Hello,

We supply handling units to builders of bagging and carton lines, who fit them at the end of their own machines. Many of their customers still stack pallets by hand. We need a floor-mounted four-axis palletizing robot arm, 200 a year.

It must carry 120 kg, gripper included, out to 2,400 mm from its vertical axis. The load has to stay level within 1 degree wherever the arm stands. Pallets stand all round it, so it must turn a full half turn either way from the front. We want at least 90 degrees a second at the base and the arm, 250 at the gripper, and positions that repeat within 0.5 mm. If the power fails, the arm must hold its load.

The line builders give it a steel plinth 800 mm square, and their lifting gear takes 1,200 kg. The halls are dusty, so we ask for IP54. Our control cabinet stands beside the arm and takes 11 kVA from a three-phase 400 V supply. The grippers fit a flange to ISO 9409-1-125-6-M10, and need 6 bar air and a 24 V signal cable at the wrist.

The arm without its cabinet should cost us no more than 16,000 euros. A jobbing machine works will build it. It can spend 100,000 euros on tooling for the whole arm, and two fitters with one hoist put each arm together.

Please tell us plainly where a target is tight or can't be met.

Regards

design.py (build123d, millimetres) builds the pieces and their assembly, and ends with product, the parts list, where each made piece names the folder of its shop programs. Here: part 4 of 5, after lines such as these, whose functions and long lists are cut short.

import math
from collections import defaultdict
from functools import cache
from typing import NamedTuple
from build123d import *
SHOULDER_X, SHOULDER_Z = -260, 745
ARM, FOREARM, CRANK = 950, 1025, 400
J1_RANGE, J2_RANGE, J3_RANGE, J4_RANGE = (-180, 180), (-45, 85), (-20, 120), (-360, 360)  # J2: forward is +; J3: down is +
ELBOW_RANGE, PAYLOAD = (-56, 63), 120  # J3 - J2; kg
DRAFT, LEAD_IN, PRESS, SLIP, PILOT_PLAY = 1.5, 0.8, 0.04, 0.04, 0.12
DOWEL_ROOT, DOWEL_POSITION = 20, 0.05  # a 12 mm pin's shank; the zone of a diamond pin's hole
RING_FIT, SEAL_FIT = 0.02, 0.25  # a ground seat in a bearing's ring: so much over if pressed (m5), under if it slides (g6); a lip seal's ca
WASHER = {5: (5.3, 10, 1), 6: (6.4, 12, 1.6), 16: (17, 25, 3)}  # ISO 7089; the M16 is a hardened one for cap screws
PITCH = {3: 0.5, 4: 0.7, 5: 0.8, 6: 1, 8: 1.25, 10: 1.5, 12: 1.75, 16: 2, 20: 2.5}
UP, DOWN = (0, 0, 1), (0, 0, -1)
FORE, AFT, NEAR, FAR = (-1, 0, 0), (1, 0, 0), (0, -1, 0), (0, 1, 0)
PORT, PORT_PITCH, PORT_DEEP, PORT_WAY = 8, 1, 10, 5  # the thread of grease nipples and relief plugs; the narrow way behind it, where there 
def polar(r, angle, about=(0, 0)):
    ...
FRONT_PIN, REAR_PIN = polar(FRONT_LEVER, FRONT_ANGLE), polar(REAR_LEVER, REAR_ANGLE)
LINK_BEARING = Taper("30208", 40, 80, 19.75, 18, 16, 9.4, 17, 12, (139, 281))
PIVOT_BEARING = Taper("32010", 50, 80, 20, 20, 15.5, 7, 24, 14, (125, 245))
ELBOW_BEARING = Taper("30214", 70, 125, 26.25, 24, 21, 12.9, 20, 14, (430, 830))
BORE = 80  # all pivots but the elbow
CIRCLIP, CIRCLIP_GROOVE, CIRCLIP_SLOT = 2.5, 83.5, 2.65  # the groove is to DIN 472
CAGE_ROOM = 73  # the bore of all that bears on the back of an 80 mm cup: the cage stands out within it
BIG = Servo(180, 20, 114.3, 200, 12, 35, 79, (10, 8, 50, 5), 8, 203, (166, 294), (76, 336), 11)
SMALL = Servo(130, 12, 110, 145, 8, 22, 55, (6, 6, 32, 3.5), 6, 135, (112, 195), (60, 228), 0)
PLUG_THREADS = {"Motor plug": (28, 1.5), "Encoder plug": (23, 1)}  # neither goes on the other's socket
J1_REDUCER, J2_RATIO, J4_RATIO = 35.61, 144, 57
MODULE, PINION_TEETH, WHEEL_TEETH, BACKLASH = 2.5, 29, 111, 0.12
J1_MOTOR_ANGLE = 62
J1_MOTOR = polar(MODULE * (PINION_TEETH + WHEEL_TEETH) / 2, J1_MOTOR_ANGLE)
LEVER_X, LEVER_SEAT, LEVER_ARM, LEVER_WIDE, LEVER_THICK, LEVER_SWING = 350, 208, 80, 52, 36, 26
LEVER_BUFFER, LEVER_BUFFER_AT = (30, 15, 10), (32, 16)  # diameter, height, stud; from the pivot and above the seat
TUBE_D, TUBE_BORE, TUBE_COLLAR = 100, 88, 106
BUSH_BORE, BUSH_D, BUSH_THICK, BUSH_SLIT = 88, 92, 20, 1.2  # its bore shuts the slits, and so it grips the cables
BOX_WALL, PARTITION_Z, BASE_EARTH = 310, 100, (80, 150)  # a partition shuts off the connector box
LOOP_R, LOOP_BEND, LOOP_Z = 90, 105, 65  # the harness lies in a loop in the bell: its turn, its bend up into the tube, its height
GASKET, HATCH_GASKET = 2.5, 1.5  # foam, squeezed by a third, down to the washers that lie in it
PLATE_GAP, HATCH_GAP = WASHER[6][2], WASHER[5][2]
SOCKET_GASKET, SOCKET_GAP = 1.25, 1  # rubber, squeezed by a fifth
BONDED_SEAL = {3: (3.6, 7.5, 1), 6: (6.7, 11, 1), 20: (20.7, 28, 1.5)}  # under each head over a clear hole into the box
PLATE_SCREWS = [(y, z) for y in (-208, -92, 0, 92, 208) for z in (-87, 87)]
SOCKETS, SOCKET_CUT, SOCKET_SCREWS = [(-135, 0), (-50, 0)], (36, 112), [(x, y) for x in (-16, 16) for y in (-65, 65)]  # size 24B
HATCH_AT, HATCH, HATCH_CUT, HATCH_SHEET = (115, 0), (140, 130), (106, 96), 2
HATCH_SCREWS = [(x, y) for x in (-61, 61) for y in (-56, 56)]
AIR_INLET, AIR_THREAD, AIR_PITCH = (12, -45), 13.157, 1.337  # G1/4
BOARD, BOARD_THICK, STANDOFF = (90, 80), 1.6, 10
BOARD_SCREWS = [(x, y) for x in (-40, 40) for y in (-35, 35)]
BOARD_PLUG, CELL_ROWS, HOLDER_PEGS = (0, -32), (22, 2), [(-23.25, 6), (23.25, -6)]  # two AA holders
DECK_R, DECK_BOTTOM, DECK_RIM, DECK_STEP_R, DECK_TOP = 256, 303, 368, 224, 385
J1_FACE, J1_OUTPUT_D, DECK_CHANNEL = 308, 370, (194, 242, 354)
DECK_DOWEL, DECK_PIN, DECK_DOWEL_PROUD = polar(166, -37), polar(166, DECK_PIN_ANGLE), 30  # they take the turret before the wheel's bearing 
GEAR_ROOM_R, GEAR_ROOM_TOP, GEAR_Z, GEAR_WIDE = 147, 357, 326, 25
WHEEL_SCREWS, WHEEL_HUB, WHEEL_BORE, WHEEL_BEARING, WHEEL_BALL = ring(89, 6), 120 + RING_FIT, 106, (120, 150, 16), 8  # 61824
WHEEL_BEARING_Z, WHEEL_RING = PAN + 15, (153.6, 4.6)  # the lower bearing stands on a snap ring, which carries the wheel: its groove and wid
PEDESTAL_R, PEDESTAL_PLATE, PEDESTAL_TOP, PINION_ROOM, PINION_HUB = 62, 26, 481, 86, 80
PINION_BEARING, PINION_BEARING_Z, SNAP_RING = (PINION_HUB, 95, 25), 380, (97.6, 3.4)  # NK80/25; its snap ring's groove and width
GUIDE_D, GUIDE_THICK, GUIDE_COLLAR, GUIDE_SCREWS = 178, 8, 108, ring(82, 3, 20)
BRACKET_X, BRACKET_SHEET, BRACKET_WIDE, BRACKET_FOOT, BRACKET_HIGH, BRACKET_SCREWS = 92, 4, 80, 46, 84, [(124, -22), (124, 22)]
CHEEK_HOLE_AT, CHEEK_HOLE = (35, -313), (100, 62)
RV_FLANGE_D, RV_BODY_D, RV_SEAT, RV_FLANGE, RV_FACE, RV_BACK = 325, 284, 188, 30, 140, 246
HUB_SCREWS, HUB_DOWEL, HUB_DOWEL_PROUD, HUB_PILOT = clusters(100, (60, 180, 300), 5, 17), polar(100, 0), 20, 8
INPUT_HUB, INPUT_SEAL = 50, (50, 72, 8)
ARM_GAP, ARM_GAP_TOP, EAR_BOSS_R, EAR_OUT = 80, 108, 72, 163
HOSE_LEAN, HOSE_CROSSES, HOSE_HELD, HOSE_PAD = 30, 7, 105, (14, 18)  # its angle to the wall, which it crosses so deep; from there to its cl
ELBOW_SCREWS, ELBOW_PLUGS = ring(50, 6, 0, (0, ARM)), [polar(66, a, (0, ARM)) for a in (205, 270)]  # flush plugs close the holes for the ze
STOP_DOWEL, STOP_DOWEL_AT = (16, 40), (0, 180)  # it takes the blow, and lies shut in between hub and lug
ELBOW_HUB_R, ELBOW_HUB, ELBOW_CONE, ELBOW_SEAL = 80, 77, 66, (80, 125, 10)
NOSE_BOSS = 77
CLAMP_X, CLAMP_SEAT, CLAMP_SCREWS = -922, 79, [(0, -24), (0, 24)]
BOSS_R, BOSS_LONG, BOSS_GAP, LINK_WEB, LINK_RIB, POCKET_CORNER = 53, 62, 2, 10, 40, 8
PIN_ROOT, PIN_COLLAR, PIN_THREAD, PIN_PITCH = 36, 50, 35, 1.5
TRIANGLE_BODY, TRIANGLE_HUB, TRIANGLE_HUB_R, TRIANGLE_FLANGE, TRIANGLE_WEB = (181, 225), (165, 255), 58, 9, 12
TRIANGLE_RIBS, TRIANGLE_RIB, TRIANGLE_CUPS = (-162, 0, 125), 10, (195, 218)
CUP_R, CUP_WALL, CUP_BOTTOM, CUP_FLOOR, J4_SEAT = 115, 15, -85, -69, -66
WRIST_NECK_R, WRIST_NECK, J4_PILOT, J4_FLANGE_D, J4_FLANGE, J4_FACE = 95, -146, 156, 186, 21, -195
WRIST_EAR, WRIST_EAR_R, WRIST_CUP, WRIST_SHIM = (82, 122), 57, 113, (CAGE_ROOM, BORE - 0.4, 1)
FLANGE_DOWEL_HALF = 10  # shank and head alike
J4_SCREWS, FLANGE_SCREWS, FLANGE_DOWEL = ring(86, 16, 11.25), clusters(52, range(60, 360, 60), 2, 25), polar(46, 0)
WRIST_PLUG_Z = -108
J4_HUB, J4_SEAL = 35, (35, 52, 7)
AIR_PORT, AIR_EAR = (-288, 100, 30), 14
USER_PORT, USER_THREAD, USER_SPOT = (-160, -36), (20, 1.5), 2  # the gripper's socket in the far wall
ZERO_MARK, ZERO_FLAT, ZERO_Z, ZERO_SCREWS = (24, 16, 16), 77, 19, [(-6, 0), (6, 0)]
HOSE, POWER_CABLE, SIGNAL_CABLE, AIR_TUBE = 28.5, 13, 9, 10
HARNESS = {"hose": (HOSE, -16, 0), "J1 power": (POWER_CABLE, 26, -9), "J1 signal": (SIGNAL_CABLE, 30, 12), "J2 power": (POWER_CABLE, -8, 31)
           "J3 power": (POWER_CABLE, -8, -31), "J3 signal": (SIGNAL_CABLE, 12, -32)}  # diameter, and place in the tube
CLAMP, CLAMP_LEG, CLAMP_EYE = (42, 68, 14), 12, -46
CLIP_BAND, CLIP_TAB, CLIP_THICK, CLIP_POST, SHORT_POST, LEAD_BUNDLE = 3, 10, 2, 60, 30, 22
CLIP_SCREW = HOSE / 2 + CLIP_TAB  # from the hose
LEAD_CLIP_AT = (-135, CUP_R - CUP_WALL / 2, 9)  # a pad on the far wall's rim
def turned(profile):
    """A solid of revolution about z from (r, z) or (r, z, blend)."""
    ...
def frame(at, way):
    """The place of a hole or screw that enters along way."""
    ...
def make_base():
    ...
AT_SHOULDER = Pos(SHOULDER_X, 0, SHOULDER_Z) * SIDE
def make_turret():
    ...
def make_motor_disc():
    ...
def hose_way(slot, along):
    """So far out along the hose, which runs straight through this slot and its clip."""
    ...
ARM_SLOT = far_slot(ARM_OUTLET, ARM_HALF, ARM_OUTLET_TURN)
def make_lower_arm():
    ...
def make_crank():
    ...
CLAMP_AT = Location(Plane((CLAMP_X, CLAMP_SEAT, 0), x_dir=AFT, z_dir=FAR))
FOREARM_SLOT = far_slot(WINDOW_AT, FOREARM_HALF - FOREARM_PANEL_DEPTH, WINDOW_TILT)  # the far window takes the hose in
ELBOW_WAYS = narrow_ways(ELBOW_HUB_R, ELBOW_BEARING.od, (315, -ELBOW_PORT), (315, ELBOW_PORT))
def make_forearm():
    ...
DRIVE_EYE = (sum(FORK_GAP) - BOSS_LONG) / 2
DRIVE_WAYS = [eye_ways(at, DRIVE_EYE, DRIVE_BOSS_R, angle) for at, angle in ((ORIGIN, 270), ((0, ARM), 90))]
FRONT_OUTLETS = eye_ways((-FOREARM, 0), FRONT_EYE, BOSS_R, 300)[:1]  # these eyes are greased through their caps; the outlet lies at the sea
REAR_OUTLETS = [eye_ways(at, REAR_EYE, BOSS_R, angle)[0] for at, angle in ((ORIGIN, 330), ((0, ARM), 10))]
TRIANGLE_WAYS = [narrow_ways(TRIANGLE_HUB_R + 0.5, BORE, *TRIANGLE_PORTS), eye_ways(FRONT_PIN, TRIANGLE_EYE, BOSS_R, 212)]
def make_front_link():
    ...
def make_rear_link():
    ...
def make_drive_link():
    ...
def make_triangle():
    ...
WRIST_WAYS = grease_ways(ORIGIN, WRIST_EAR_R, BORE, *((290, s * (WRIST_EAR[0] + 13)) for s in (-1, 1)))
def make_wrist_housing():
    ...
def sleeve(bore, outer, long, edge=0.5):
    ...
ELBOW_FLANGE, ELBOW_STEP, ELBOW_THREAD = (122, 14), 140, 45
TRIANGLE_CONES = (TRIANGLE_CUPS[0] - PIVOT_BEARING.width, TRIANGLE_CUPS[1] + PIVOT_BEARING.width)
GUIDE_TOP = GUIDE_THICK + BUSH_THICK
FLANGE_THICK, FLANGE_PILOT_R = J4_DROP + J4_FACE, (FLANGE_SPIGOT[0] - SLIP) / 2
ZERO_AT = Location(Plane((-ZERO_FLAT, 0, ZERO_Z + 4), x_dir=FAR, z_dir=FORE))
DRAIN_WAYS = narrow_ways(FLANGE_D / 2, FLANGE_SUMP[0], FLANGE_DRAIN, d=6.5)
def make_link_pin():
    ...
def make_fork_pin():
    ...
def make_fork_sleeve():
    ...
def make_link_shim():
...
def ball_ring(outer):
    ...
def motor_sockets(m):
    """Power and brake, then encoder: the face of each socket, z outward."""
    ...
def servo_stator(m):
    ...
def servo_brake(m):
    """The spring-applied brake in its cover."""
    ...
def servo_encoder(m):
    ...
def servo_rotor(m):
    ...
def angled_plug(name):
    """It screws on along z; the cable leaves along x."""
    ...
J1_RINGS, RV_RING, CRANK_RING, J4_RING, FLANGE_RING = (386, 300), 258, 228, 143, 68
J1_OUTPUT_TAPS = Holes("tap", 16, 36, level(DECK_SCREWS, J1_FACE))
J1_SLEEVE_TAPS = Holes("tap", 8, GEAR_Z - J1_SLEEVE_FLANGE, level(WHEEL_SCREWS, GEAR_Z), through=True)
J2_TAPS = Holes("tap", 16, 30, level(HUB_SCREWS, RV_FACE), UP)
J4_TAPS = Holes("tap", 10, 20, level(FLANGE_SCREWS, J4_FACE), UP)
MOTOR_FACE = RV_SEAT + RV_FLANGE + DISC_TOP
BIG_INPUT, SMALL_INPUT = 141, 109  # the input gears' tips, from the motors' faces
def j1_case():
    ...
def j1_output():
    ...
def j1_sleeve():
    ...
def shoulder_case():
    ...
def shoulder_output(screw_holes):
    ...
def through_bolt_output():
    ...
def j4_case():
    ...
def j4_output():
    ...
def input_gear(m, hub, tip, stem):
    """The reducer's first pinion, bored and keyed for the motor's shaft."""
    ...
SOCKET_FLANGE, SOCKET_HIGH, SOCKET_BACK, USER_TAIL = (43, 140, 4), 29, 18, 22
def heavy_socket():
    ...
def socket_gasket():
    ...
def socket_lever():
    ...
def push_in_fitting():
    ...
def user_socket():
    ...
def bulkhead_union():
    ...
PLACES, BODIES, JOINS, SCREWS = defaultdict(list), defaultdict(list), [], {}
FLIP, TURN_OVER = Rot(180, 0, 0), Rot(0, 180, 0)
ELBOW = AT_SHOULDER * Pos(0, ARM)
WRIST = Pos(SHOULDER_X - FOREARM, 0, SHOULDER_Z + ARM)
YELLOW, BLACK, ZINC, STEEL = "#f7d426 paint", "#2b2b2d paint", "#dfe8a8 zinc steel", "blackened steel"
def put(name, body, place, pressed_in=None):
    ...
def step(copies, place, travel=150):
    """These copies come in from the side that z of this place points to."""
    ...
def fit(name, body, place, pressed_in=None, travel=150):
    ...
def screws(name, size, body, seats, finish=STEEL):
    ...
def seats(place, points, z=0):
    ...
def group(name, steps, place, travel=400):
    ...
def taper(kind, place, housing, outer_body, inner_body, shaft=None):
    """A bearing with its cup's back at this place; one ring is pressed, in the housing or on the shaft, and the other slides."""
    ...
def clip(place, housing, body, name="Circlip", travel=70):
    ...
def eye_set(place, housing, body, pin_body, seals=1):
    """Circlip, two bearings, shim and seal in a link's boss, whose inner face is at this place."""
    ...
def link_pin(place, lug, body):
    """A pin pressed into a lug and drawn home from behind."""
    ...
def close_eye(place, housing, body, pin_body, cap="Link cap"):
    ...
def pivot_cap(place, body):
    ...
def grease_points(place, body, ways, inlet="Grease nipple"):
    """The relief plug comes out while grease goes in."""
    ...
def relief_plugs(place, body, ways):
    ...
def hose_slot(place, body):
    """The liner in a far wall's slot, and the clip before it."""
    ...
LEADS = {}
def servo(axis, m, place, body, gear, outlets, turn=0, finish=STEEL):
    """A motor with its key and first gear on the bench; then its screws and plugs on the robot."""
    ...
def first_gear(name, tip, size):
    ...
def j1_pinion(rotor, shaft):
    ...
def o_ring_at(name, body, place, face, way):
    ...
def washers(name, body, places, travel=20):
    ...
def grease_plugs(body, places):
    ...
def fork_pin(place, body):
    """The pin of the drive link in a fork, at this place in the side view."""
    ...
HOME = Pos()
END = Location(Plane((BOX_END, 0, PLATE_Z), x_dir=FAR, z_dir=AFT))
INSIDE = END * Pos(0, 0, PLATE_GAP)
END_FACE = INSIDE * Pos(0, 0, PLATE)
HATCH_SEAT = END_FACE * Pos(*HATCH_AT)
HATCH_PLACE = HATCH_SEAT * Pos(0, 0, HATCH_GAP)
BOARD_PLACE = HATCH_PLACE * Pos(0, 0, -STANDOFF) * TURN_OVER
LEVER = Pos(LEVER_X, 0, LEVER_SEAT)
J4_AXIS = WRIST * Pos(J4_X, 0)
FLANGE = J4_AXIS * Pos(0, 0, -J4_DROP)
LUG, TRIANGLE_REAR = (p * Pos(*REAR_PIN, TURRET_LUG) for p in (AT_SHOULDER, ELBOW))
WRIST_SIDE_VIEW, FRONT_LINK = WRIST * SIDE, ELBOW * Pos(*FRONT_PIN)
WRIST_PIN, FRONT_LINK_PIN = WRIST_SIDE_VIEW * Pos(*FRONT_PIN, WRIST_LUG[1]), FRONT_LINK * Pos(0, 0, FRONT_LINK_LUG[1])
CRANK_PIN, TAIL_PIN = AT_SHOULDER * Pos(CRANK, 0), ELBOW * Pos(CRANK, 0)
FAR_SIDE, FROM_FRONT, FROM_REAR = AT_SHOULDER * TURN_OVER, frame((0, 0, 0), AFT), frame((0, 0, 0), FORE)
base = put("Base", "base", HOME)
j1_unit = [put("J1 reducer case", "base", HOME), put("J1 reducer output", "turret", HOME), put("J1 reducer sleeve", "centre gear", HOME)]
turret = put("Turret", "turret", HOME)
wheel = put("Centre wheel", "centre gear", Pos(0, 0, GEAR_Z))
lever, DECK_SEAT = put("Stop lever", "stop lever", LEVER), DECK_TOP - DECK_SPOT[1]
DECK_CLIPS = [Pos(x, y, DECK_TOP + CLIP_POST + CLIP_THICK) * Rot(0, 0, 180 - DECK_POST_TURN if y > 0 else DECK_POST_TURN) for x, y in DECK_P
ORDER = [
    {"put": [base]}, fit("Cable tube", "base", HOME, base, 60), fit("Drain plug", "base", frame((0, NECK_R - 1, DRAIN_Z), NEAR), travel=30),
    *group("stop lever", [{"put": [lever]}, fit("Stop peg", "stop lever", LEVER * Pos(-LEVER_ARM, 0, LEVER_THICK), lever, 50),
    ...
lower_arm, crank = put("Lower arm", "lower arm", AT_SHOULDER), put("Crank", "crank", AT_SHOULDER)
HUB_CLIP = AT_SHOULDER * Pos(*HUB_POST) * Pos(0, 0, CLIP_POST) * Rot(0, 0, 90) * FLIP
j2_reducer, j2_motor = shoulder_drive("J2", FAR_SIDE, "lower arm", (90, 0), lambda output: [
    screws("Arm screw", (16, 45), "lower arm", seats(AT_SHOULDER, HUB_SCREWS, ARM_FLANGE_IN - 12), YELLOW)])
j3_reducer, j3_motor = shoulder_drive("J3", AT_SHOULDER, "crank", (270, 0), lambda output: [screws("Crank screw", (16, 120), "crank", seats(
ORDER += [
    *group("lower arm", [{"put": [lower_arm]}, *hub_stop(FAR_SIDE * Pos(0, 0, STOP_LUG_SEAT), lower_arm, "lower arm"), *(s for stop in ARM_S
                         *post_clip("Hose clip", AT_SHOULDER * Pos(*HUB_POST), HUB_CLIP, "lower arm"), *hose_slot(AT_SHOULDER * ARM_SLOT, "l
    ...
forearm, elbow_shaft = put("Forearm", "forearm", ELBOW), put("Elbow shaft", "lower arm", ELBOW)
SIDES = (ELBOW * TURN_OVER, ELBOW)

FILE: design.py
ELBOW_CUP, HOSE_CLIP = ELBOW_CONE - ELBOW_BEARING.width, ELBOW * CLAMP_AT * Pos(CLIP_X, CLIP_SCREW, -CLAMP_DROP)
ORDER += [
    *group("forearm", [{"put": [forearm]}, taper("Elbow bearing", SIDES[0] * Pos(0, 0, ELBOW_CUP), forearm, "forearm", "lower arm"),
                       fit("Elbow spacer", "lower arm", ELBOW * Pos(0, 0, ELBOW_BEARING.cone - ELBOW_CONE)), taper("Elbow bearing", SIDES[1] * Pos(0, 0, ELBOW_CUP), forearm, "forearm", "lower arm"),
                       *(step(put("Elbow seal", "forearm", side * Pos(0, 0, ELBOW_HUB - 0.5) * FLIP, forearm), side, 30) for side in SIDES),
                       {"put": [put("Hose clamp", "forearm", ELBOW * CLAMP_AT)], "from": UP, "travel": 100}, screws("Clamp screw", (6, 25), "forearm", seats(ELBOW * CLAMP_AT, CLAMP_SCREWS, CLAMP[2])),
                       step(put("Hose clip", "forearm", HOSE_CLIP), FLIP, 90), screws("Clip screw", (6, 12), "forearm", [HOSE_CLIP * Pos(0, 0, -CLIP_THICK) * FLIP]),
                       *hose_slot(ELBOW * FOREARM_SLOT, "forearm"), *grease_points(ELBOW, "forearm", ELBOW_WAYS)], HOME, 300),
    step(elbow_shaft, SIDES[0], 450), screws("Elbow screw", (10, 30), "lower arm", seats(SIDES[0] * Pos(0, -ARM), ELBOW_SCREWS, EAR_OUT + ELBOW_FLANGE[1]), YELLOW), fit("Elbow sleeve", "lower arm", ELBOW, travel=220)]

# The drive link, then the J1 motor beside it
drive_link = put("Drive link", "drive link", CRANK_PIN)
ORDER += [
    *group("drive link", [{"put": [drive_link]}, *eye_set(CRANK_PIN * Pos(0, 0, DRIVE_EYE), drive_link, "drive link", "crank", 2), *eye_set(TAIL_PIN * Pos(0, 0, DRIVE_EYE), drive_link, "drive link", "forearm", 2),
                          *(s for ways in DRIVE_WAYS for s in grease_points(CRANK_PIN, "drive link", ways))], FROM_REAR, 200),
    *fork_pin(CRANK_PIN, "crank"), *fork_pin(TAIL_PIN, "forearm")]
MESH = (J1_MOTOR_ANGLE * WHEEL_TEETH / 360) % 1  # where the wheel's gaps stand on the line of centres, in pitches
ORDER += servo("J1", BIG, Pos(*J1_MOTOR, PEDESTAL_TOP) * Rot(0, 0, 90), "turret", j1_pinion, (270, 270), J1_MOTOR_ANGLE + 90 + (MESH + 0.5) * 360 / PINION_TEETH, YELLOW)

# The wrist
wrist, wrist_shaft = put("Wrist housing", "wrist", WRIST), put("Wrist shaft", "forearm", WRIST_SIDE_VIEW, forearm)
j4_unit = [put("J4 reducer case", "wrist", J4_AXIS), put("J4 reducer output", "flange", J4_AXIS)]
UNDER = J4_AXIS * FLIP
USER_SOCKET = WRIST * frame((USER_PORT[0], CUP_R - USER_SPOT, USER_PORT[1]), NEAR)
AIR_EARS = [WRIST * frame((AIR_PORT[0] + s * AIR_EAR, *AIR_PORT[1:]), (-s, 0, 0)) for s in (-1, 1)]
LEAD_CLIP = WRIST * Pos(*LEAD_CLIP_AT) * TURN_OVER
ORDER += group("wrist", [
    {"put": [wrist]}, *group("J4 reducer", [{"put": j4_unit}, fit("Flange dowel", "flange", J4_AXIS * Pos(*FLANGE_DOWEL, J4_FACE + FLANGE_DOWEL_HALF) * FLIP, j4_unit[1], 20),
                                            o_ring_at("Wrist O-ring", "wrist", J4_AXIS, WRIST_NECK + 7.9, -1)], UNDER, 80),
    screws("Wrist case screw", (8, 35), "wrist", seats(UNDER, J4_SCREWS, J4_FLANGE - WRIST_NECK), YELLOW),
    o_ring_at("Flange O-ring", "flange", J4_AXIS, J4_FACE, 1),
    step(put("Tool flange", "flange", FLANGE), UNDER, 40), fit("Flush plug", "flange", FLANGE * frame(DRAIN_WAYS[0].at[0], DRAIN_WAYS[0].way), travel=15),
    screws("Flange screw", (10, 35), "flange", [FLANGE * Pos(*p, 11) * FLIP for p in FLANGE_SCREWS]),
    fit("Zero mark", "flange", FLANGE * ZERO_AT, travel=20), screws("Mark screw", (4, 20), "flange", seats(FLANGE * ZERO_AT, ZERO_SCREWS, ZERO_MARK[2] - 4.5)),
    step(put("Wrist input seal", "wrist", J4_AXIS * Pos(0, 0, J4_SEAT - 15 + J4_SEAL[2]) * FLIP, wrist), HOME, 30),
    *grease_plugs("wrist", [J4_AXIS * frame((0, s * (4 - WRIST_NECK_R), WRIST_PLUG_Z), (0, s, 0)) for s in (1, -1)]),
    *servo("J4", SMALL, J4_AXIS * Pos(0, 0, J4_SEAT) * Rot(0, 0, 180), "wrist", first_gear("J4 input gear", SMALL_INPUT, (6, 70)), (270, 270)),
    step(put("Lead clip", "wrist", LEAD_CLIP), HOME, 250), screws("Clip screw", (6, 12), "wrist", [LEAD_CLIP * Pos(0, 0, -CLIP_THICK) * FLIP]),
    *(fit("Air fitting", "wrist", ear, travel=20) for ear in AIR_EARS), fit("User socket", "wrist", USER_SOCKET, travel=30),
    *grease_points(WRIST_SIDE_VIEW, "wrist", WRIST_WAYS), *link_pin(WRIST_PIN, wrist, "wrist")], FROM_FRONT, 300)
ORDER += [step(wrist_shaft, WRIST_SIDE_VIEW, 260), fit("Wrist spacer", "forearm", WRIST_SIDE_VIEW * TURN_OVER * Pos(0, 0, NOSE_BOSS), travel=60)]
for side in (WRIST_SIDE_VIEW, WRIST_SIDE_VIEW * TURN_OVER):  # shim rings under the caps are picked for the preload
    ORDER += [step(put("Pivot seal", "wrist", side * Pos(0, 0, WRIST_EAR[0] + 1), wrist), side, 60),
              {**taper("Pivot bearing", side * Pos(0, 0, WRIST_CUP) * FLIP, None, "wrist", "forearm", wrist_shaft), "from": list(Plane(side).z_dir)},
              fit("Wrist shim", "wrist", side * Pos(0, 0, WRIST_CUP), travel=20), *pivot_cap(side * Pos(0, 0, WRIST_EAR[1]), "wrist")]

# The levelling linkage
front_link, triangle, rear_link = put("Front link", "front link", FRONT_LINK), put("Triangle", "triangle", ELBOW), put("Rear link", "rear link", AT_SHOULDER * Pos(*REAR_PIN))
GAP = Pos(0, 0, BOSS_GAP)
ORDER += [
    *group("front link", [{"put": [front_link]}, *link_pin(FRONT_LINK_PIN, front_link, "front link"), *eye_set(WRIST_PIN * GAP, front_link, "front link", "wrist"),
                          *relief_plugs(FRONT_LINK, "front link", FRONT_OUTLETS)], ELBOW, 100),
    *close_eye(WRIST_PIN, front_link, "front link", "wrist"),
    *group("triangle", [{"put": [triangle]}, *link_pin(TRIANGLE_REAR, triangle, "triangle"), *eye_set(FRONT_LINK_PIN * GAP, triangle, "triangle", "front link"),
                        *grease_points(ELBOW, "triangle", TRIANGLE_WAYS[0]), *grease_points(ELBOW, "triangle", TRIANGLE_WAYS[1], "Relief plug"),
                        clip(ELBOW * Pos(0, 0, TRIANGLE_CUPS[0] + CIRCLIP) * FLIP, triangle, "triangle"), clip(ELBOW * Pos(0, 0, TRIANGLE_CUPS[1] - CIRCLIP), triangle, "triangle"),
                        taper("Pivot bearing", ELBOW * Pos(0, 0, TRIANGLE_CUPS[0]) * FLIP, triangle, "triangle", "lower arm"), fit("Triangle shim", "lower arm", ELBOW * Pos(0, 0, TRIANGLE_CUPS[0]), travel=80),
                        taper("Pivot bearing", ELBOW * Pos(0, 0, TRIANGLE_CUPS[1]), triangle, "triangle", "lower arm"),
                        step(put("Pivot seal", "triangle", ELBOW * Pos(0, 0, TRIANGLE_HUB[0] + 0.5), triangle), ELBOW * FLIP, 30)], ELBOW, 120),
    fit("Elbow nut", "lower arm", ELBOW * Pos(0, 0, TRIANGLE_CONES[1]), travel=40), *pivot_cap(ELBOW * Pos(0, 0, TRIANGLE_HUB[1]), "triangle"), *close_eye(FRONT_LINK_PIN, triangle, "triangle", "front link", "Wide cap"),
    *group("rear link", [{"put": [rear_link]}, *eye_set(LUG * GAP, rear_link, "rear link", "turret"), *eye_set(TRIANGLE_REAR * GAP, rear_link, "rear link", "triangle"),
                         *relief_plugs(AT_SHOULDER * Pos(*REAR_PIN), "rear link", REAR_OUTLETS)], ELBOW, 100),
    *close_eye(LUG, rear_link, "rear link", "turret"), *close_eye(TRIANGLE_REAR, rear_link, "rear link", "triangle")]

# The connector box
plate_steps = [{"put": [put("End plate", "base", INSIDE)]}]
for name, at in zip(("Power", "Signal"), SOCKETS):
    place = END_FACE * Pos(*at, SOCKET_GAP)
    plate_steps += [fit("Socket gasket", "base", END_FACE * Pos(*at, (SOCKET_GAP - SOCKET_GASKET) / 2), travel=20),
                    step([put(name + " socket", "base", place), *(put(name + " socket lever", "base", place * Rot(0, 0, turn)) for turn in (0, 180))], END, 40),
                    screws("Socket screw", (4, 10), "base", seats(place, SOCKET_SCREWS, SOCKET_FLANGE[2]))]
AIR_UNION = END_FACE * Pos(*AIR_INLET, BONDED_SEAL[20][2])
plate_steps += [washers("Inlet washer", "base", seats(END_FACE, [AIR_INLET])), fit("Air inlet", "base", AIR_UNION, travel=40), fit("Air inlet nut", "base", INSIDE * Pos(*AIR_INLET) * FLIP, travel=40),
                washers("Stud washer", "base", seats(END_FACE, [EARTH_AT])), screws("Earth screw", (6, 16), "base", seats(END_FACE, [EARTH_AT], BONDED_SEAL[6][2]), "zinc steel"),
                fit("Earth washer", "base", INSIDE * Pos(*EARTH_AT) * FLIP, travel=30), fit("Earth nut", "base", INSIDE * Pos(*EARTH_AT, -EARTH_WASHER) * FLIP, travel=30)]
board, BASE_STUD = put("Battery board", "base", BOARD_PLACE), frame((BOX_WALL, *BASE_EARTH), FORE)
ORDER += [
    step(put("Harness bush", "base", Location(Plane((BOX_WALL, 0, PARTITION_Z), x_dir=DOWN, z_dir=FORE)), base), END, 200),
    fit("Earth washer", "base", BASE_STUD, travel=30), screws("Base earth screw", (6, 10), "base", [BASE_STUD * Pos(0, 0, EARTH_WASHER)], "zinc steel"),
    fit("Plate gasket", "base", END * Pos(0, 0, (PLATE_GAP - GASKET) / 2), travel=30), washers("Plate washer", "base", seats(END, PLATE_SCREWS)),
    *group("end plate", plate_steps, END, 80), screws("Plate screw", (6, 16), "base", seats(END_FACE, PLATE_SCREWS)),
    fit("Hatch gasket", "base", HATCH_SEAT * Pos(0, 0, (HATCH_GAP - HATCH_GASKET) / 2), travel=30), washers("Hatch washer", "base", seats(HATCH_SEAT, HATCH_SCREWS)),
    *group("battery hatch", [{"put": [put("Battery hatch", "base", HATCH_PLACE)]}, step([put("Standoff", "base", seat) for seat in seats(HATCH_PLACE * TURN_OVER, BOARD_SCREWS)], BOARD_PLACE, 20),
                             washers("Board washer", "base", seats(HATCH_PLACE, BOARD_SCREWS, HATCH_SHEET)), screws("Board screw", (3, 6), "base", seats(HATCH_PLACE, BOARD_SCREWS, HATCH_SHEET + BONDED_SEAL[3][2])),
                             step(board, BOARD_PLACE, 20), screws("Board screw", (3, 6), "base", seats(BOARD_PLACE, BOARD_SCREWS, BOARD_THICK))], END, 60),
    screws("Hatch screw", (5, 8), "base", seats(HATCH_PLACE, HATCH_SCREWS, HATCH_SHEET))]


def copies(name, shape):
    return [place * shape for place in PLACES[name]]


def screw_copies(name):
    return copies(name, cap_screw(*SCREWS[name][:2]))


# ---- The parts list ----
IRON, ALLOY, C45, MILD, ALUMINIUM, GEAR_STEEL = "ductile iron", "alloy steel 42CrMo4", "steel C45", "mild steel S235", "aluminium 6061-T6", "case-hardening steel 16MnCr5"
MADE = {
    **dict.fromkeys(["Base", "Turret", "Motor disc", "Lower arm", "Crank", "Forearm", "Drive link", "Rear link", "Front link", "Triangle", "Wrist housing"], (IRON, YELLOW)),
    **dict.fromkeys(["Link pin", "Wrist shaft"], (ALLOY, "bright steel")), **dict.fromkeys(["Fork pin", "Elbow shaft"], (ALLOY, YELLOW)),
    **dict.fromkeys(["Fork sleeve", "Link shim", "Elbow spacer", "Elbow sleeve", "Triangle shim", "Wrist spacer", "Cable tube", "Pinion washer"], (C45, "bright steel")),
    **dict.fromkeys(["Stop peg", "Tool flange", "Zero mark"], (C45, STEEL)), **dict.fromkeys(["Pivot cap", "Stop lug"], (C45, YELLOW)), **dict.fromkeys(["Stop lever", "Lever bush"], (ALLOY, STEEL)),
    "Stop shoe": (C45, ZINC), "Stop block": ("rubber", "#dfe8a8 rubber"), "Slot liner": ("PA6", "black plastic"),  # the blocks are of urethane rubber, 90 Shore A
    **dict.fromkeys(["Link cap", "Wide cap", "Hose clamp"], (ALUMINIUM, BLACK)), **dict.fromkeys(["Centre wheel", "Pinion"], (GEAR_STEEL, "ground steel")),
    **dict.fromkeys(["End plate", "Battery hatch", "Cable bracket"], (MILD, BLACK)), "Wrist shim": ("steel DC01", "bright steel"), "Guide ring": ("acetal (POM)", "black plastic"),
    **dict.fromkeys(["Plate gasket", "Hatch gasket"], ("foam", "black foam")), "Harness bush": ("rubber NBR", "black rubber"), "Battery board": ("FR4", "green plastic")}

SEALS = {"Link seal": (PIN_COLLAR, BORE, 8), "Pivot seal": (60, BORE, 8), "Elbow seal": ELBOW_SEAL, "Input seal": INPUT_SEAL, "Wrist input seal": J4_SEAL,
         "Tube seal": (TUBE_D, TUBE_D + 20, 10), "Pinion seal": (PINION_HUB, PINION_HUB + 20, 10)}


def thread(male, d, pitch, start, end):
    return {"male": male, "d": d, "pitch": pitch, "from": list(start), "to": list(end)}


def axial(male, d, pitch, z0, z1):
    return [thread(male, d, pitch, (0, 0, z0), (0, 0, z1))]


def tapped(*tables):
    return [thread(False, h.d, h.pitch, at, Vector(at) + Vector(h.way) * h.depth) for table in tables for h in table if h.kind == "tap" for at in h.at]


def bought(name, finish, grams, threads=(), material="steel"):
    return {"bought": name, "finish": finish, "material": material, "grams": grams, **({"threads": list(threads)} if threads else {})}


def servo_parts(size, m, name, grams):
    noses = [[thread(True, *screwed, s.position, (s * Pos(0, 0, 14)).position)] for s, screwed in zip(motor_sockets(m), PLUG_THREADS.values())]
    return {f"{size} stator": bought(name, BLACK, grams[0], noses[0]), f"{size} brake": bought(name, BLACK, grams[1]), f"{size} encoder": bought(name, BLACK, grams[2], noses[1]),
            f"{size} rotor": bought(name, "bright steel", grams[3], axial(False, m.centre, PITCH[m.centre], -m.reach, 22 - m.reach)),
            f"{size} key": bought("parallel key DIN6885 A {} x {} x {}".format(*m.key), "bright steel", round(math.prod(m.key[:3]) * 0.0075))}


J1_NAME = "hollow cycloidal RV reducer, size 320, 35.61 to 1, 3.1 kN m rated, 7.8 in starting, tilting 20 kN m, bore 106, with main bearings, lip seal and input sleeve"
J2_NAME, J3_NAME = (f"cycloidal RV reducer, size 500, {J2_RATIO} to 1, 4.9 kN m rated, 12.2 in starting, tilting 11 kN m, {kind} output, with main bearings, lip seal and input gear" for kind in ("tapped", "through-bolt"))
J4_NAME = f"cycloidal RV reducer, {J4_RATIO} to 1, 412 N m, with main bearings, lip seal and input gear"
WHEEL_BEARING_NAME = "deep groove ball bearing 61824 C3, {} x {} x {}".format(*WHEEL_BEARING)
# Screws are of class 12.9, the two earth screws of 8.8. Screws and lock nuts are set in thread locker, which also seals the threads that end in grease or in the connector box
BOUGHT = {
    **{name: {"bought": f"ISO4762 M{d}x{long}", "finish": finish} for name, (d, long, finish) in SCREWS.items()},
    **{name: bought("rotary shaft seal {} x {} x {}, type A, nbr".format(*size), "black rubber", round(size[1] * size[2] / 14), material="rubber") for name, size in SEALS.items()},
    **{name: {"bought": f"ORING {bore}x3.5"} for name, bore in (("Base O-ring", J1_RINGS[0]), ("Deck O-ring", J1_RINGS[1]), ("Shoulder O-ring", RV_RING), ("Crank O-ring", CRANK_RING), ("Wrist O-ring", J4_RING), ("Flange O-ring", FLANGE_RING))},
    **{f"{kind} bearing {part}": bought(f"taper roller bearing {b.name}, {b.bore} x {b.od} x {b.width}", "ground steel", grams, material="bearing steel 100Cr6")
       for kind, b in (("Link", LINK_BEARING), ("Pivot", PIVOT_BEARING), ("Elbow", ELBOW_BEARING)) for part, grams in zip(("cup", "cone"), b.grams)},
    **servo_parts("Servo", BIG, "AC servo motor, 180 frame, 400 V 5.5 kW, 35 N m at 1500 rpm, 3000 rpm at most, with 24 V spring brake of 72 N m, thermistor and 17-bit multi-turn encoder", (19500, 5200, 400, 7400)),
    **servo_parts("Wrist servo", SMALL, "AC servo motor, 130 frame, 400 V 2 kW, 7.7 N m at 2500 rpm, 3000 rpm at most, with 24 V spring brake of 12 N m, thermistor and 17-bit multi-turn encoder", (5200, 1700, 300, 2100)),
    "J1 reducer case": bought(J1_NAME, YELLOW, 23000), "J1 reducer output": bought(J1_NAME, "ground steel", 56000, tapped([J1_OUTPUT_TAPS])), "J1 reducer sleeve": bought(J1_NAME, "ground steel", 5500, tapped([J1_SLEEVE_TAPS])),
    "J2 reducer case": bought(J2_NAME, YELLOW, 14000), "J2 reducer output": bought(J2_NAME, YELLOW, 37000, tapped([J2_TAPS])), "J2 input gear": bought(J2_NAME, "ground steel", 900),
    "J3 reducer case": bought(J3_NAME, YELLOW, 14000), "J3 reducer output": bought(J3_NAME, YELLOW, 34500), "J3 input gear": bought(J3_NAME, "ground steel", 900),
    "J4 reducer case": bought(J4_NAME, YELLOW, 4000), "J4 reducer output": bought(J4_NAME, "ground steel", 5200, tapped([J4_TAPS])), "J4 input gear": bought(J4_NAME, "ground steel", 350),
    "Wheel bearing outer ring": bought(WHEEL_BEARING_NAME, "ground steel", 330), "Wheel bearing inner ring": bought(WHEEL_BEARING_NAME, "ground steel", 320),
    "Pinion bearing": bought("needle roller bearing NK80/25, {} x {} x {}, without inner ring".format(*PINION_BEARING), "ground steel", 300, material="bearing steel 100Cr6"),
    "Stop dowel": bought("hardened dowel pin {} m6 x {}, steel, ISO 8734".format(*STOP_DOWEL), "ground steel", 62), "Deck dowel": {"bought": f"ISO2338 12x{DOWEL_ROOT + DECK_DOWEL_PROUD}"},
    "Lever buffer": bought("polyurethane buffer {} x {}, 90 Shore A, on a steel plate with a stud M8 x {}".format(*LEVER_BUFFER), "black rubber", 26, axial(True, 8, PITCH[8], 0, -LEVER_BUFFER[2]), "rubber"),
    **{name: bought(f"male-female hexagon standoff M6 x {long} + 10, 10 across flats, steel", "zinc steel", grams, [*axial(True, 6, 1, 0, -10), *axial(False, 6, 1, long, long - 12)])
       for name, long, grams in (("Clip post", CLIP_POST, 40), ("Short clip post", SHORT_POST, 20))},
    "Grease nipple": bought("grease nipple M8x1, DIN 71412 A, straight", "zinc steel", 4.4, axial(True, PORT, PORT_PITCH, -GREASE_NIPPLE_DEEP, 0), "zinc steel"),
    **{name: bought("taper screw plug DIN 906 M8x1, hexagon socket 4", finish, 2.5, axial(True, PORT, PORT_PITCH, 0, -8)) for name, finish in (("Relief plug", YELLOW), ("Flush plug", STEEL))},
    **{name: bought(f"diamond locating pin, head {d} e7 x {proud}, shank {d} m6 x {root}, hardened steel", "ground steel", grams)
       for name, d, proud, root, grams in (("Hub dowel", 12, HUB_DOWEL_PROUD, DOWEL_ROOT, 26), ("Deck diamond pin", 12, DECK_DOWEL_PROUD, DOWEL_ROOT, 31), ("Flange dowel", 8, FLANGE_DOWEL_HALF, FLANGE_DOWEL_HALF, 6))},
    "Earth nut": {"bought": "ISO4032 M6"},
    "Deck washer": bought("hardened washer for cap screws of class 12.9, {} x {} x {}, 45 HRC".format(*WASHER[16]), YELLOW, 6), "Plate washer": {"bought": "ISO7089 M6"}, "Hatch washer": {"bought": "ISO7089 M5"},
    **{name: bought(f"rubber-lined P-clip DIN 3016, for {d} mm, band 12, hole 6.4", "zinc steel", 12) for name, d in (("Hose clip", HOSE), ("Lead clip", LEAD_BUNDLE))},
    **{name: bought("bonded seal {} x {} x {}, steel with nbr lip".format(*BONDED_SEAL[d]), "zinc steel", grams)
       for name, d, grams in (("Board washer", 3, 0.2), ("Stud washer", 6, 0.4), ("Inlet washer", 20, 2.8))},
    "Socket gasket": bought("flat gasket for bulkhead housing 24B, nbr", "black rubber", 3, material="rubber"),
    "Drain plug": bought("taper screw plug DIN 906 M12x1.5, hexagon socket 6", YELLOW, 6, axial(True, 12, 1.5, 0, -10)),
    "Earth washer": bought("toothed lock washer DIN 6797 A 6.4", "zinc steel", 0.3, material="spring steel"),
    "Circlip": bought(f"bore circlip without lugs (snap ring), 80 x 2.5, clear bore {CAGE_ROOM}, groove 83.5 x 2.65", "blackened spring steel", 24, material="spring steel"),
    "Pinion circlip": bought("bore circlip without lugs (snap ring) SB95, 95 x 2.5, groove 97.6 x 2.65", "blackened spring steel", 19, material="spring steel"),
    "Wheel circlip": bought("bore circlip without lugs (snap ring) SB150, 150 x 2.5, groove 153.6 x 2.65", "blackened spring steel", 40, material="spring steel"),
    "Link nut": bought("bearing lock nut KM7, M35x1.5", STEEL, 55, axial(False, PIN_THREAD, PIN_PITCH, 0, 8)),
    "Elbow nut": bought("bearing lock nut KM9, M45x1.5", STEEL, 120, axial(False, ELBOW_THREAD, PIN_PITCH, 0, 10)),
    "Grease plug": bought("screw plug M12x1.5 with captive seal, hexagon socket 6", YELLOW, 13, axial(True, 12, 1.5, 0, -10)),
    "Cap plug": bought("flat screw plug M8x1, hexagon socket 4", STEEL, 4, axial(True, 8, 1, 0, -8)),
    **{name: bought("keyed angled {}, coupling ring M{}x{}".format(kind, *PLUG_THREADS[name]), "black plastic", grams, axial(False, *PLUG_THREADS[name], 0, 15), "PA6-GF30")
       for name, kind, grams in (("Motor plug", "servo power plug, 8 poles, 500 V 46 A", 140), ("Encoder plug", "signal plug, 12 poles, 50 V 3 A", 90))},
    "User socket": bought("bulkhead socket M12, 12 poles, 30 V 1.5 A, IP67, with M20x1.5 thread and cable gland", "nickel", 35, axial(True, *USER_THREAD, 0, -12), "brass"),
    **{name + " socket" + part: bought(f"heavy-duty connector, bulkhead housing 24B with two levers, {poles}", finish, grams, material="aluminium")
       for name, poles in (("Power", "12 poles 690 V 40 A and 24 poles 10 A, with earth"), ("Signal", "64 poles 250 V 10 A")) for part, finish, grams in (("", BLACK, 330), (" lever", "zinc steel", 45))},
    "Air fitting": bought("push-in pneumatic fitting G1/4, 10 mm tube, straight, 10 bar", "nickel", 25, axial(True, AIR_THREAD, AIR_PITCH, 0, -8), "brass"),
    "Air inlet": bought("push-in bulkhead union, 10 mm tube, M20x1, 10 bar", "nickel", 60, axial(True, 20, 1, 0, -24), "brass"),
    "Air inlet nut": bought("hex lock nut M20x1, 24 across flats", "nickel", 8, axial(False, 20, 1, 0, 5), "brass"),
    "Standoff": bought("brass board spacer M3, 10 long, hexagon 5.5, tapped right through", "brass", 2, axial(False, 3, 0.5, 0, STANDOFF), "brass")}


def hinge(name, on, moves, place, axis, span=None, **more):
    return {"name": name, "type": "hinge", "on": on, "moves": moves, "at": list(place.position), "axis": axis, **({"range": span} if span else {}), **more}


def loop(a, b, place):
    return {"between": [a, b], "at": list(place.position), "axis": NEAR}


def clocked(face, pilot, pin, d=12):
    """A hub seats on its face and its pilot, and the diamond pin's hole is placed from them."""
    return {"datums": [face, pilot], "features": [{"at": pin, "d": d, "size": "H7", "position": DOWEL_POSITION}]}


def drive(axis, size, number, rated, peak, speed):
    return {"joint": axis, "by": [f"{size} stator-{number}", f"{size} rotor-{number}"], "rated": rated, "peak": peak, "speed": speed, "brake": True}


# ---- The harness ----
def back(lead):
    """A plug's outlet as the end of a cable."""
    return [lead[0], lead[1], [-v for v in lead[2]]]


def pin_of(socket, x, y):
    return ["base", list((END_FACE * Pos(SOCKETS[socket][0] + x, y, SOCKET_GAP - SOCKET_BACK)).position), FORE]


def through_j1(name):
    """From the bush in the partition, round the loop in the bell, to the bush on the turret: 1.15 m take the twist of J1."""
    _, x, y = HARNESS[name]
    start, side = BOX_WALL - BUSH_THICK - 2, -2 * LOOP_R
    turn = start - 224  # where the S-bend from the bush ends
    middles = [(BOX_WALL + 2, 0, PARTITION_Z, 180), (start, 0, PARTITION_Z, 180), ((start + turn) / 2, -LOOP_R, (PARTITION_Z + LOOP_Z) / 2, 257), (turn, side, LOOP_Z, 180),
               (-LOOP_BEND, side, LOOP_Z, 180), (-LOOP_BEND - LOOP_R, -LOOP_R, LOOP_Z, 90), (-LOOP_BEND, 0, LOOP_Z, 0)]
    return [*(["base", [*polar(y, heading + 90, at), z - x], [*polar(1, heading), 0]] for *at, z, heading in middles), ["base", [x, y, LOOP_Z + LOOP_BEND], UP],
            ["turret", [x, y, DECK_TOP + GUIDE_THICK - 2], UP], ["turret", [x, y, DECK_TOP + GUIDE_TOP + 2], UP]]


def through(body, place, way=1):
    """A point at this place, along its x."""
    return [body, list(place.position), list(Plane(place).x_dir * way)]


def in_clip(clip_place, d, y=0, z=0):
    return clip_place * Pos(0, y - d / 2 - CLIP_TAB, z - d / 2 - CLIP_BAND)


def cable(d, *points, finish="black rubber"):
    return {"d": d, "finish": finish, "through": list(points)}


def shoulder_cables(axis, s, row):
    """From the sockets, up the tube, through a clip and the oval hole of the cheek on side s."""
    hole_x, hole_z = SHOULDER_X + CHEEK_HOLE_AT[0], SHOULDER_Z + CHEEK_HOLE_AT[1]
    power, signal = (through("turret", in_clip(DECK_CLIPS[s < 0], LEAD_BUNDLE, z=z), s) for z in (SIGNAL_CABLE / 2, -POWER_CABLE / 2))
    return [cable(POWER_CABLE, pin_of(0, 0, row), *through_j1(axis + " power"), ["turret", [-62, 46 * s, 466], [-1, 0.3 * s, 0]], power, ["turret", [hole_x - 8, 180 * s, hole_z + 10], [-0.2, s, 0]],
                  ["turret", [hole_x - 22, 300 * s, hole_z + 8], [-0.1, s, 0]], ["turret", [-345, 460 * s, 520], [-0.15, 0.5 * s, 1]], back(LEADS[axis][0])),
            cable(SIGNAL_CABLE, pin_of(1, 0, row), *through_j1(axis + " signal"), ["turret", [-30, 62 * s, 447], [-1, 0.4 * s, -0.1]], signal, ["turret", [hole_x + 12, 170 * s, hole_z - 6], [-0.1, s, 0]],
                  ["turret", [hole_x + 8, 300 * s, hole_z - 4], [0, s, 0.1]], ["turret", [-215, 500 * s, 560], [0.1, 0.8 * s, 0.7]], back(LEADS[axis][1]))]


HOSE_END = list((ELBOW * CLAMP_AT * Pos(CLAMP_SIDE[2][0] - 4, 0, CLAMP_EYE)).position)
ELBOW_Z, WRIST_X = SHOULDER_Z + ARM, SHOULDER_X - FOREARM
EARTH_STUD = ["base", list((INSIDE * Pos(*EARTH_AT, -8)).position), FORE]
# Between its clips the hose swings free behind the far ear, in a loop 950 long; no bend of it is under a radius of 125 at any angle of the elbow
HOSE_LOOP = [
    *(through("lower arm", AT_SHOULDER * hose_way(ARM_SLOT, along)) for along in (-60, 0, HOSE_HELD)),
    ["lower arm", [SHOULDER_X + 58, 275, ELBOW_Z - 198], [0, 0.5, 0.87]], ["forearm", [SHOULDER_X - 33, 333, ELBOW_Z + 2], [-0.73, -0.09, 0.68]], ["forearm", [SHOULDER_X - 230, 245, ELBOW_Z + 83], [-0.84, -0.54, 0.04]],
    *(through("forearm", ELBOW * hose_way(FOREARM_SLOT, along), -1) for along in (HOSE_HELD, 0, -40))]


def wrist_lead(d, source, angle, end, clipped=True):
    """A lead that runs inside the hose: its two free ends."""
    y, z = polar(10.9 - d / 2, angle)
    held = [through("wrist", in_clip(LEAD_CLIP, LEAD_BUNDLE, y, -z) * Pos(s * CLAMP_LEG / 2, 0)) for s in (-1, 1)]
    return [cable(d, source, ["base", [BOX_WALL + 2, y, PARTITION_Z - HARNESS["hose"][1] + z], FORE]),
            cable(d, ["forearm", [HOSE_END[0], y, HOSE_END[2] + z], FORE], ["wrist", [WRIST_X - 40, 14 * clipped + y, ELBOW_Z + 42 + z], [-1, 0.4 * clipped, -0.1]], *held * clipped, end)]


CABLES = [
    *shoulder_cables("J2", 1, 12), *shoulder_cables("J3", -1, -12),
    cable(POWER_CABLE, pin_of(0, 0, 36), *through_j1("J1 power"), ["turret", [BRACKET_X + 2, -9, 476], AFT], ["turret", [205, 20, 446], [1, 0.3, 0]], ["turret", [256, 52, 540], UP], back(LEADS["J1"][0])),
    cable(SIGNAL_CABLE, pin_of(1, 0, 36), *through_j1("J1 signal"), ["turret", [BRACKET_X + 2, 12, 474], AFT], ["turret", [165, 30, 466], [1, 0.3, 0]], ["turret", [204, 50, 570], UP], back(LEADS["J1"][1])),
    cable(HOSE, *through_j1("hose"), ["turret", [-120, 6, 519], FORE], through("lower arm", in_clip(HUB_CLIP, HOSE)), ["lower arm", [SHOULDER_X - 78, 12, SHOULDER_Z + 230], [0.1, 0, 1]],
          *HOSE_LOOP, ["forearm", [HOSE_END[0] + 30, *HOSE_END[1:]], FORE], ["forearm", HOSE_END, FORE]),
    *wrist_lead(POWER_CABLE - 3, pin_of(0, 0, -36), 0, back(LEADS["J4"][0])), *wrist_lead(SIGNAL_CABLE - 1, pin_of(1, 0, -36), 90, back(LEADS["J4"][1])),
    *wrist_lead(AIR_TUBE, ["base", list((AIR_UNION * Pos(0, 0, -24)).position), FORE], 180, ["wrist", list((AIR_EARS[1] * Pos(0, 0, 23)).position), FORE]),
    *wrist_lead(SIGNAL_CABLE - 1, pin_of(1, 10, -48), 270, ["wrist", list((USER_SOCKET * Pos(0, 0, -USER_TAIL)).position), FAR], clipped=False),
    cable(5, ["base", list((BOARD_PLACE * Pos(*BOARD_PLUG, BOARD_THICK)).position), FORE], ["base", [385, 40, 120], [0, -1, 0.6]], back(pin_of(1, 10, 48))),
    cable(5, EARTH_STUD, ["base", [390, -60, 165], NEAR], back(pin_of(0, 10, 50)), finish="green plastic"),
    cable(5, EARTH_STUD, ["base", list((BASE_STUD * Pos(0, 0, EARTH_WASHER + 6)).position), FORE], finish="green plastic")]

if __name__ == "__main__":
    assembly = Compound(children=[
        *copies("Base", make_base()),  # Base
        *copies("J1 reducer case", j1_case()),  # J1 reducer case
        *copies("J1 reducer output", j1_output()),  # J1 reducer output
        *copies("J1 reducer sleeve", j1_sleeve()),  # J1 reducer sleeve
        *copies("Turret", make_turret()),  # Turret
        *copies("Centre wheel", make_centre_wheel()),  # Centre wheel
        *copies("Link pin", make_link_pin()),  # Link pin
        *screw_copies("Pin screw"),  # Pin screw
        *copies("Cable tube", make_cable_tube()),  # Cable tube
        *copies("Drain plug", taper_plug(12, 10)),  # Drain plug
        *copies("Wheel bearing outer ring", ball_ring(True)),  # Wheel bearing outer ring
        *copies("Wheel bearing inner ring", ball_ring(False)),  # Wheel bearing inner ring
        *copies("Base O-ring", o_ring(J1_RINGS[0], 3.5)),  # Base O-ring
        *screw_copies("Case screw"),  # Case screw
        *copies("Hub dowel", diamond_pin(12, HUB_DOWEL_PROUD)),  # Hub dowel
        *copies("Deck O-ring", o_ring(J1_RINGS[1], 3.5)),  # Deck O-ring
        *screw_copies("Wheel screw"),  # Wheel screw
        *copies("Stop peg", make_stop_peg()),  # Stop peg
        *copies("Deck dowel", dowel(12, DOWEL_ROOT + DECK_DOWEL_PROUD)),  # Deck dowel
        *copies("Deck diamond pin", diamond_pin(12, DECK_DOWEL_PROUD)),  # Deck diamond pin
        *copies("Pinion bearing", turned(sleeve(PINION_HUB + SLIP, *PINION_BEARING[1:], 1))),  # Pinion bearing
        *copies("Pinion circlip", snap_ring(*SNAP_RING)),  # Pinion circlip
        *copies("Wheel circlip", snap_ring(*WHEEL_RING)),  # Wheel circlip
        *copies("Clip post", clip_post(CLIP_POST)),  # Clip post
        *copies("Short clip post", clip_post(SHORT_POST)),  # Short clip post
        *copies("Lever buffer", lever_buffer()),  # Lever buffer
        *copies("Tube seal", shaft_seal(*SEALS["Tube seal"])),  # Tube seal
        *copies("Pinion seal", shaft_seal(*SEALS["Pinion seal"])),  # Pinion seal
        *copies("Guide ring", make_guide_ring()),  # Guide ring
        *screw_copies("Guide screw"),  # Guide screw
        *copies("Grease plug", screw_plug(12, 10, 17, 3, 6)),  # Grease plug
        *copies("Deck washer", washer(16)),  # Deck washer
        *screw_copies("Deck screw"),  # Deck screw
        *copies("Harness bush", make_harness_bush()),  # Harness bush
        *copies("Cable bracket", make_cable_bracket()),  # Cable bracket
        *screw_copies("Bracket screw"),  # Bracket screw
        *copies("Stop lever", make_stop_lever()),  # Stop lever
        *copies("Lever bush", make_lever_bush()),  # Lever bush
        *screw_copies("Lever screw"),  # Lever screw
        *copies("Lower arm", make_lower_arm()),  # Lower arm
        *copies("Crank", make_crank()),  # Crank
        *copies("J2 reducer case", shoulder_case()),  # J2 reducer case
        *copies("J2 reducer output", shoulder_output([J2_TAPS])),  # J2 reducer output
        *copies("Shoulder O-ring", o_ring(RV_RING, 3.5)),  # Shoulder O-ring
        *copies("Motor disc", make_motor_disc()),  # Motor disc
        *screw_copies("Arm screw"),  # Arm screw
        *screw_copies("Disc screw"),  # Disc screw
        *copies("Input seal", shaft_seal(*SEALS["Input seal"])),  # Input seal
        *copies("Servo stator", servo_stator(BIG)),  # Servo stator
        *copies("Servo brake", servo_brake(BIG)),  # Servo brake
        *copies("Servo encoder", servo_encoder(BIG)),  # Servo encoder
        *copies("Servo rotor", servo_rotor(BIG)),  # Servo rotor
        *copies("Servo key", parallel_key(BIG)),  # Servo key
        *copies("J2 input gear", input_gear(BIG, INPUT_HUB, BIG_INPUT, 30)),  # J2 input gear
        *screw_copies("Gear screw"),  # Gear screw
        *screw_copies("Servo screw"),  # Servo screw
        *copies("Motor plug", angled_plug("Motor plug")),  # Motor plug
        *copies("Encoder plug", angled_plug("Encoder plug")),  # Encoder plug
        *copies("J3 reducer case", shoulder_case()),  # J3 reducer case
        *copies("J3 reducer output", through_bolt_output()),  # J3 reducer output
        *copies("Crank O-ring", o_ring(CRANK_RING, 3.5)),  # Crank O-ring
        *screw_copies("Crank screw"),  # Crank screw
        *copies("J3 input gear", input_gear(BIG, INPUT_HUB, BIG_INPUT, 30)),  # J3 input gear
        *copies("Stop lug", make_stop_lug()),  # Stop lug
        *screw_copies("Stop lug screw"),  # Stop lug screw
        *copies("Stop dowel", dowel(STOP_DOWEL[0] + RING_FIT / 2, STOP_DOWEL[1])),  # Stop dowel
        *copies("Stop shoe", make_stop_shoe()),  # Stop shoe
        *copies("Stop block", make_stop_block()),  # Stop block
        *screw_copies("Block screw"),  # Block screw
        *copies("Cap plug", screw_plug(8, 8, 14, 1.5, 4)),  # Cap plug
        *copies("Forearm", make_forearm()),  # Forearm
        *copies("Elbow shaft", make_elbow_shaft()),  # Elbow shaft
        *copies("Elbow bearing cup", taper_cup(ELBOW_BEARING)),  # Elbow bearing cup
        *copies("Elbow bearing cone", taper_cone(ELBOW_BEARING)),  # Elbow bearing cone
        *copies("Elbow spacer", make_elbow_spacer()),  # Elbow spacer
        *copies("Elbow seal", shaft_seal(*SEALS["Elbow seal"])),  # Elbow seal
        *copies("Hose clamp", make_hose_clamp()),  # Hose clamp
        *screw_copies("Clamp screw"),  # Clamp screw
        *copies("Hose clip", p_clip(HOSE)),  # Hose clip
        *screw_copies("Clip screw"),  # Clip screw
        *copies("Slot liner", make_slot_liner()),  # Slot liner
        *screw_copies("Liner screw"),  # Liner screw
        *copies("Grease nipple", make_grease_nipple_nipple()),  # Grease nipple
        *copies("Relief plug", taper_plug(PORT, 8)),  # Relief plug
        *copies("Flush plug", taper_plug(PORT, 8)),  # Flush plug
        *screw_copies("Elbow screw"),  # Elbow screw
        *copies("Elbow sleeve", make_elbow_sleeve()),  # Elbow sleeve
        *copies("Drive link", make_drive_link()),  # Drive link
        *copies("Fork pin", make_fork_pin()),  # Fork pin
        *screw_copies("Fork screw"),  # Fork screw
        *copies("Fork sleeve", make_fork_sleeve()),  # Fork sleeve
        *copies("Link nut", lock_nut(PIN_THREAD, 52, 8)),  # Link nut
        *copies("Circlip", snap_ring(CIRCLIP_GROOVE, (CIRCLIP_GROOVE - CAGE_ROOM) / 2)),  # Circlip
        *copies("Link bearing cup", taper_cup(LINK_BEARING)),  # Link bearing cup
        *copies("Link bearing cone", taper_cone(LINK_BEARING)),  # Link bearing cone
        *copies("Link shim", make_link_shim()),  # Link shim
        *copies("Link seal", shaft_seal(*SEALS["Link seal"])),  # Link seal
        *copies("Pinion", make_pinion()),  # Pinion
        *copies("Pinion washer", make_pinion_washer()),  # Pinion washer
        *screw_copies("Pinion screw"),  # Pinion screw
        *screw_copies("Pedestal screw"),  # Pedestal screw
        *copies("Wrist housing", make_wrist_housing()),  # Wrist housing
        *copies("Wrist shaft", make_wrist_shaft()),  # Wrist shaft
        *copies("J4 reducer case", j4_case()),  # J4 reducer case
        *copies("J4 reducer output", j4_output()),  # J4 reducer output
        *copies("Wrist O-ring", o_ring(J4_RING, 3.5)),  # Wrist O-ring
        *copies("Flange O-ring", o_ring(FLANGE_RING, 3.5)),  # Flange O-ring
        *screw_copies("Wrist case screw"),  # Wrist case screw
        *copies("Flange dowel", diamond_pin(8, FLANGE_DOWEL_HALF, FLANGE_DOWEL_HALF)),  # Flange dowel
        *copies("Tool flange", make_tool_flange()),  # Tool flange
        *screw_copies("Flange screw"),  # Flange screw
        *copies("Zero mark", make_zero_mark()),  # Zero mark
        *screw_copies("Mark screw"),  # Mark screw
        *copies("Wrist input seal", shaft_seal(*SEALS["Wrist input seal"])),  # Wrist input seal
        *copies("Wrist servo stator", servo_stator(SMALL)),  # Wrist servo stator
        *copies("Wrist servo brake", servo_brake(SMALL)),  # Wrist servo brake
        *copies("Wrist servo encoder", servo_encoder(SMALL)),  # Wrist servo encoder
        *copies("Wrist servo rotor", servo_rotor(SMALL)),  # Wrist servo rotor
        *copies("Wrist servo key", parallel_key(SMALL)),  # Wrist servo key
        *copies("J4 input gear", input_gear(SMALL, J4_HUB, SMALL_INPUT, 20)),  # J4 input gear
        *screw_copies("Wrist gear screw"),  # Wrist gear screw
        *screw_copies("Wrist servo screw"),  # Wrist servo screw
        *copies("Lead clip", p_clip(LEAD_BUNDLE)),  # Lead clip
        *copies("Air fitting", push_in_fitting()),  # Air fitting
        *copies("User socket", user_socket()),  # User socket
        *copies("Wrist shim", make_wrist_shim()),  # Wrist shim
        *copies("Wrist spacer", make_wrist_spacer()),  # Wrist spacer
        *copies("Pivot seal", shaft_seal(*SEALS["Pivot seal"])),  # Pivot seal
        *copies("Pivot bearing cup", taper_cup(PIVOT_BEARING)),  # Pivot bearing cup
        *copies("Pivot bearing cone", taper_cone(PIVOT_BEARING)),  # Pivot bearing cone
        *copies("Pivot cap", make_pivot_cap()),  # Pivot cap
        *screw_copies("Cap screw"),  # Cap screw
        *copies("Front link", make_front_link()),  # Front link
        *copies("Triangle", make_triangle()),  # Triangle
        *copies("Rear link", make_rear_link()),  # Rear link
        *copies("Link cap", make_link_cap()),  # Link cap
        *copies("Triangle shim", make_triangle_shim()),  # Triangle shim
        *copies("Elbow nut", lock_nut(ELBOW_THREAD, 65, 10)),  # Elbow nut

        *copies("Wide cap", make_wide_cap()),  # Wide cap
        *copies("End plate", make_end_plate()),  # End plate
        *copies("Socket gasket", socket_gasket()),  # Socket gasket
        *copies("Power socket", heavy_socket()),  # Power socket
        *copies("Power socket lever", socket_lever()),  # Power socket lever
        *screw_copies("Socket screw"),  # Socket screw
        *copies("Signal socket", heavy_socket()),  # Signal socket
        *copies("Signal socket lever", socket_lever()),  # Signal socket lever
        *copies("Inlet washer", bonded_seal(20)),  # Inlet washer
        *copies("Air inlet", bulkhead_union()),  # Air inlet
        *copies("Air inlet nut", hex_nut(20, 24, 5)),  # Air inlet nut
        *copies("Stud washer", bonded_seal(6)),  # Stud washer
        *screw_copies("Earth screw"),  # Earth screw
        *copies("Earth washer", toothed_washer()),  # Earth washer
        *copies("Earth nut", hex_nut(6, 10, 5.2)),  # Earth nut
        *copies("Battery board", make_battery_board()),  # Battery board
        *screw_copies("Base earth screw"),  # Base earth screw
        *copies("Plate gasket", make_plate_gasket()),  # Plate gasket
        *copies("Plate washer", washer(6)),  # Plate washer
        *screw_copies("Plate screw"),  # Plate screw
        *copies("Hatch gasket", make_hatch_gasket()),  # Hatch gasket
        *copies("Hatch washer", washer(5)),  # Hatch washer
        *copies("Battery hatch", make_battery_hatch()),  # Battery hatch
        *copies("Standoff", hex_nut(3, 5.5, STANDOFF)),  # Standoff
        *copies("Board washer", bonded_seal(3)),  # Board washer
        *screw_copies("Board screw"),  # Board screw
        *screw_copies("Hatch screw"),  # Hatch screw
    ])

    product = {
        "name": "Four-axis palletizing robot, 120 kg at 2400 mm",
        "yearly": 200,
        "pieces": {**{name: {"folder": name.lower().replace(" ", "_"), "material": material, "finish": finish} for name, (material, finish) in MADE.items()}, **BOUGHT},
        "bodies": dict(BODIES),
        "joins": JOINS,
        "tolerances": {"Turret": clocked((J1_OUTPUT_D / 2 - 5, 0, J1_FACE), (J1_OUTPUT_D / 2, 0, J1_FACE - 2), (*DECK_PIN, J1_FACE + 10)),
                       "Tool flange": clocked((0, FLANGE_PILOT_R + 5, FLANGE_THICK), (FLANGE_PILOT_R, 0, FLANGE_THICK + 2), (*FLANGE_DOWEL, FLANGE_THICK - 5), 8),
                       **{name: clocked((0, BORE / 2 + 10, s * RV_FACE), (BORE / 2, 0, s * (RV_FACE - HUB_PILOT / 2)), (*HUB_DOWEL, s * (RV_FACE - 10))) for name, s in (("Lower arm", -1), ("Crank", 1))}},
        # J2 and J3 each reach their ends only if the other follows: the controller keeps J3 - J2 within the elbow's range, and the stop blocks stand 1.4 degrees beyond it where the elbow opens, 3 where it closes
        "joints": [
            hinge("J1", "base", "turret", Pos(0, 0, J1_FACE), UP, J1_RANGE),
            hinge("J2", "turret", "lower arm", AT_SHOULDER * Pos(0, 0, -RV_FACE), NEAR, J2_RANGE, after={"J3": 25}),
            hinge("J3", "turret", "crank", AT_SHOULDER * Pos(0, 0, RV_FACE), NEAR, J3_RANGE, after={"J2": 46}),
            hinge("elbow", "lower arm", "forearm", ELBOW, NEAR, ELBOW_RANGE),
            hinge("crank pin", "crank", "drive link", CRANK_PIN, NEAR),
            hinge("triangle pivot", "lower arm", "triangle", ELBOW * Pos(0, 0, TRIANGLE_CUPS[0]), NEAR),
            hinge("lug pin", "turret", "rear link", LUG, NEAR),
            hinge("wrist pivot", "forearm", "wrist", WRIST, NEAR),
            hinge("front pin", "triangle", "front link", FRONT_LINK_PIN, NEAR),
            hinge("J4", "wrist", "flange", FLANGE, UP, J4_RANGE),
            hinge("stop lever", "base", "stop lever", LEVER, UP, (-LEVER_SWING, LEVER_SWING)),
            hinge("centre gear", "turret", "centre gear", Pos(0, 0, GEAR_Z), UP),
            hinge("J1 rotor", "turret", "J1 rotor", Pos(*J1_MOTOR, PEDESTAL_TOP), UP),
            hinge("J2 rotor", "turret", "J2 rotor", FAR_SIDE * Pos(0, 0, MOTOR_FACE), NEAR),
            hinge("J3 rotor", "turret", "J3 rotor", AT_SHOULDER * Pos(0, 0, MOTOR_FACE), NEAR),
            hinge("J4 rotor", "wrist", "J4 rotor", J4_AXIS, UP)],
        "loops": [loop("drive link", "forearm", TAIL_PIN), loop("rear link", "triangle", TRIANGLE_REAR), loop("front link", "wrist", WRIST_PIN)],
        "couples": [  # the centre gear's turns are counted on the turret, which makes one of them
            {"follows": "centre gear", "drive": "J1", "ratio": J1_REDUCER - 1, "between": ["J1 reducer sleeve-1", "J1 reducer output-1"], "unit": True},
            {"follows": "J1 rotor", "drive": "centre gear", "ratio": -WHEEL_TEETH / PINION_TEETH, "between": ["Pinion-1", "Centre wheel-1"]},
            *({"follows": axis + " rotor", "drive": axis, "ratio": ratio, "between": [axis + " input gear-1", axis + " reducer output-1"], "unit": True}
              for axis, ratio in (("J2", J2_RATIO), ("J3", J2_RATIO), ("J4", J4_RATIO)))],
        "followers": [{"joint": "stop lever", "between": ["Stop peg-1", "Stop peg-2"], "pushed": True}],
        # Rated torque: motor x ratio x 0.8, or the reducer's own if that is less. Peak: the drives' current limit, within what the reducers bear in starting and stopping.
        "drives": [drive("J1", "Servo", 3, 3100, 7800, 100), drive("J2", "Servo", 1, 4000, 9000, 104), drive("J3", "Servo", 2, 4000, 9000, 104), drive("J4", "Wrist servo", 1, 350, 1000, 290)],
        "tools": [{"on": "Tool flange-1", "at": list(FLANGE.position), "payload_kg": PAYLOAD}],
        "carries": [{"on": ["Tool flange-1"], "newtons": round(9.81 * PAYLOAD)}],
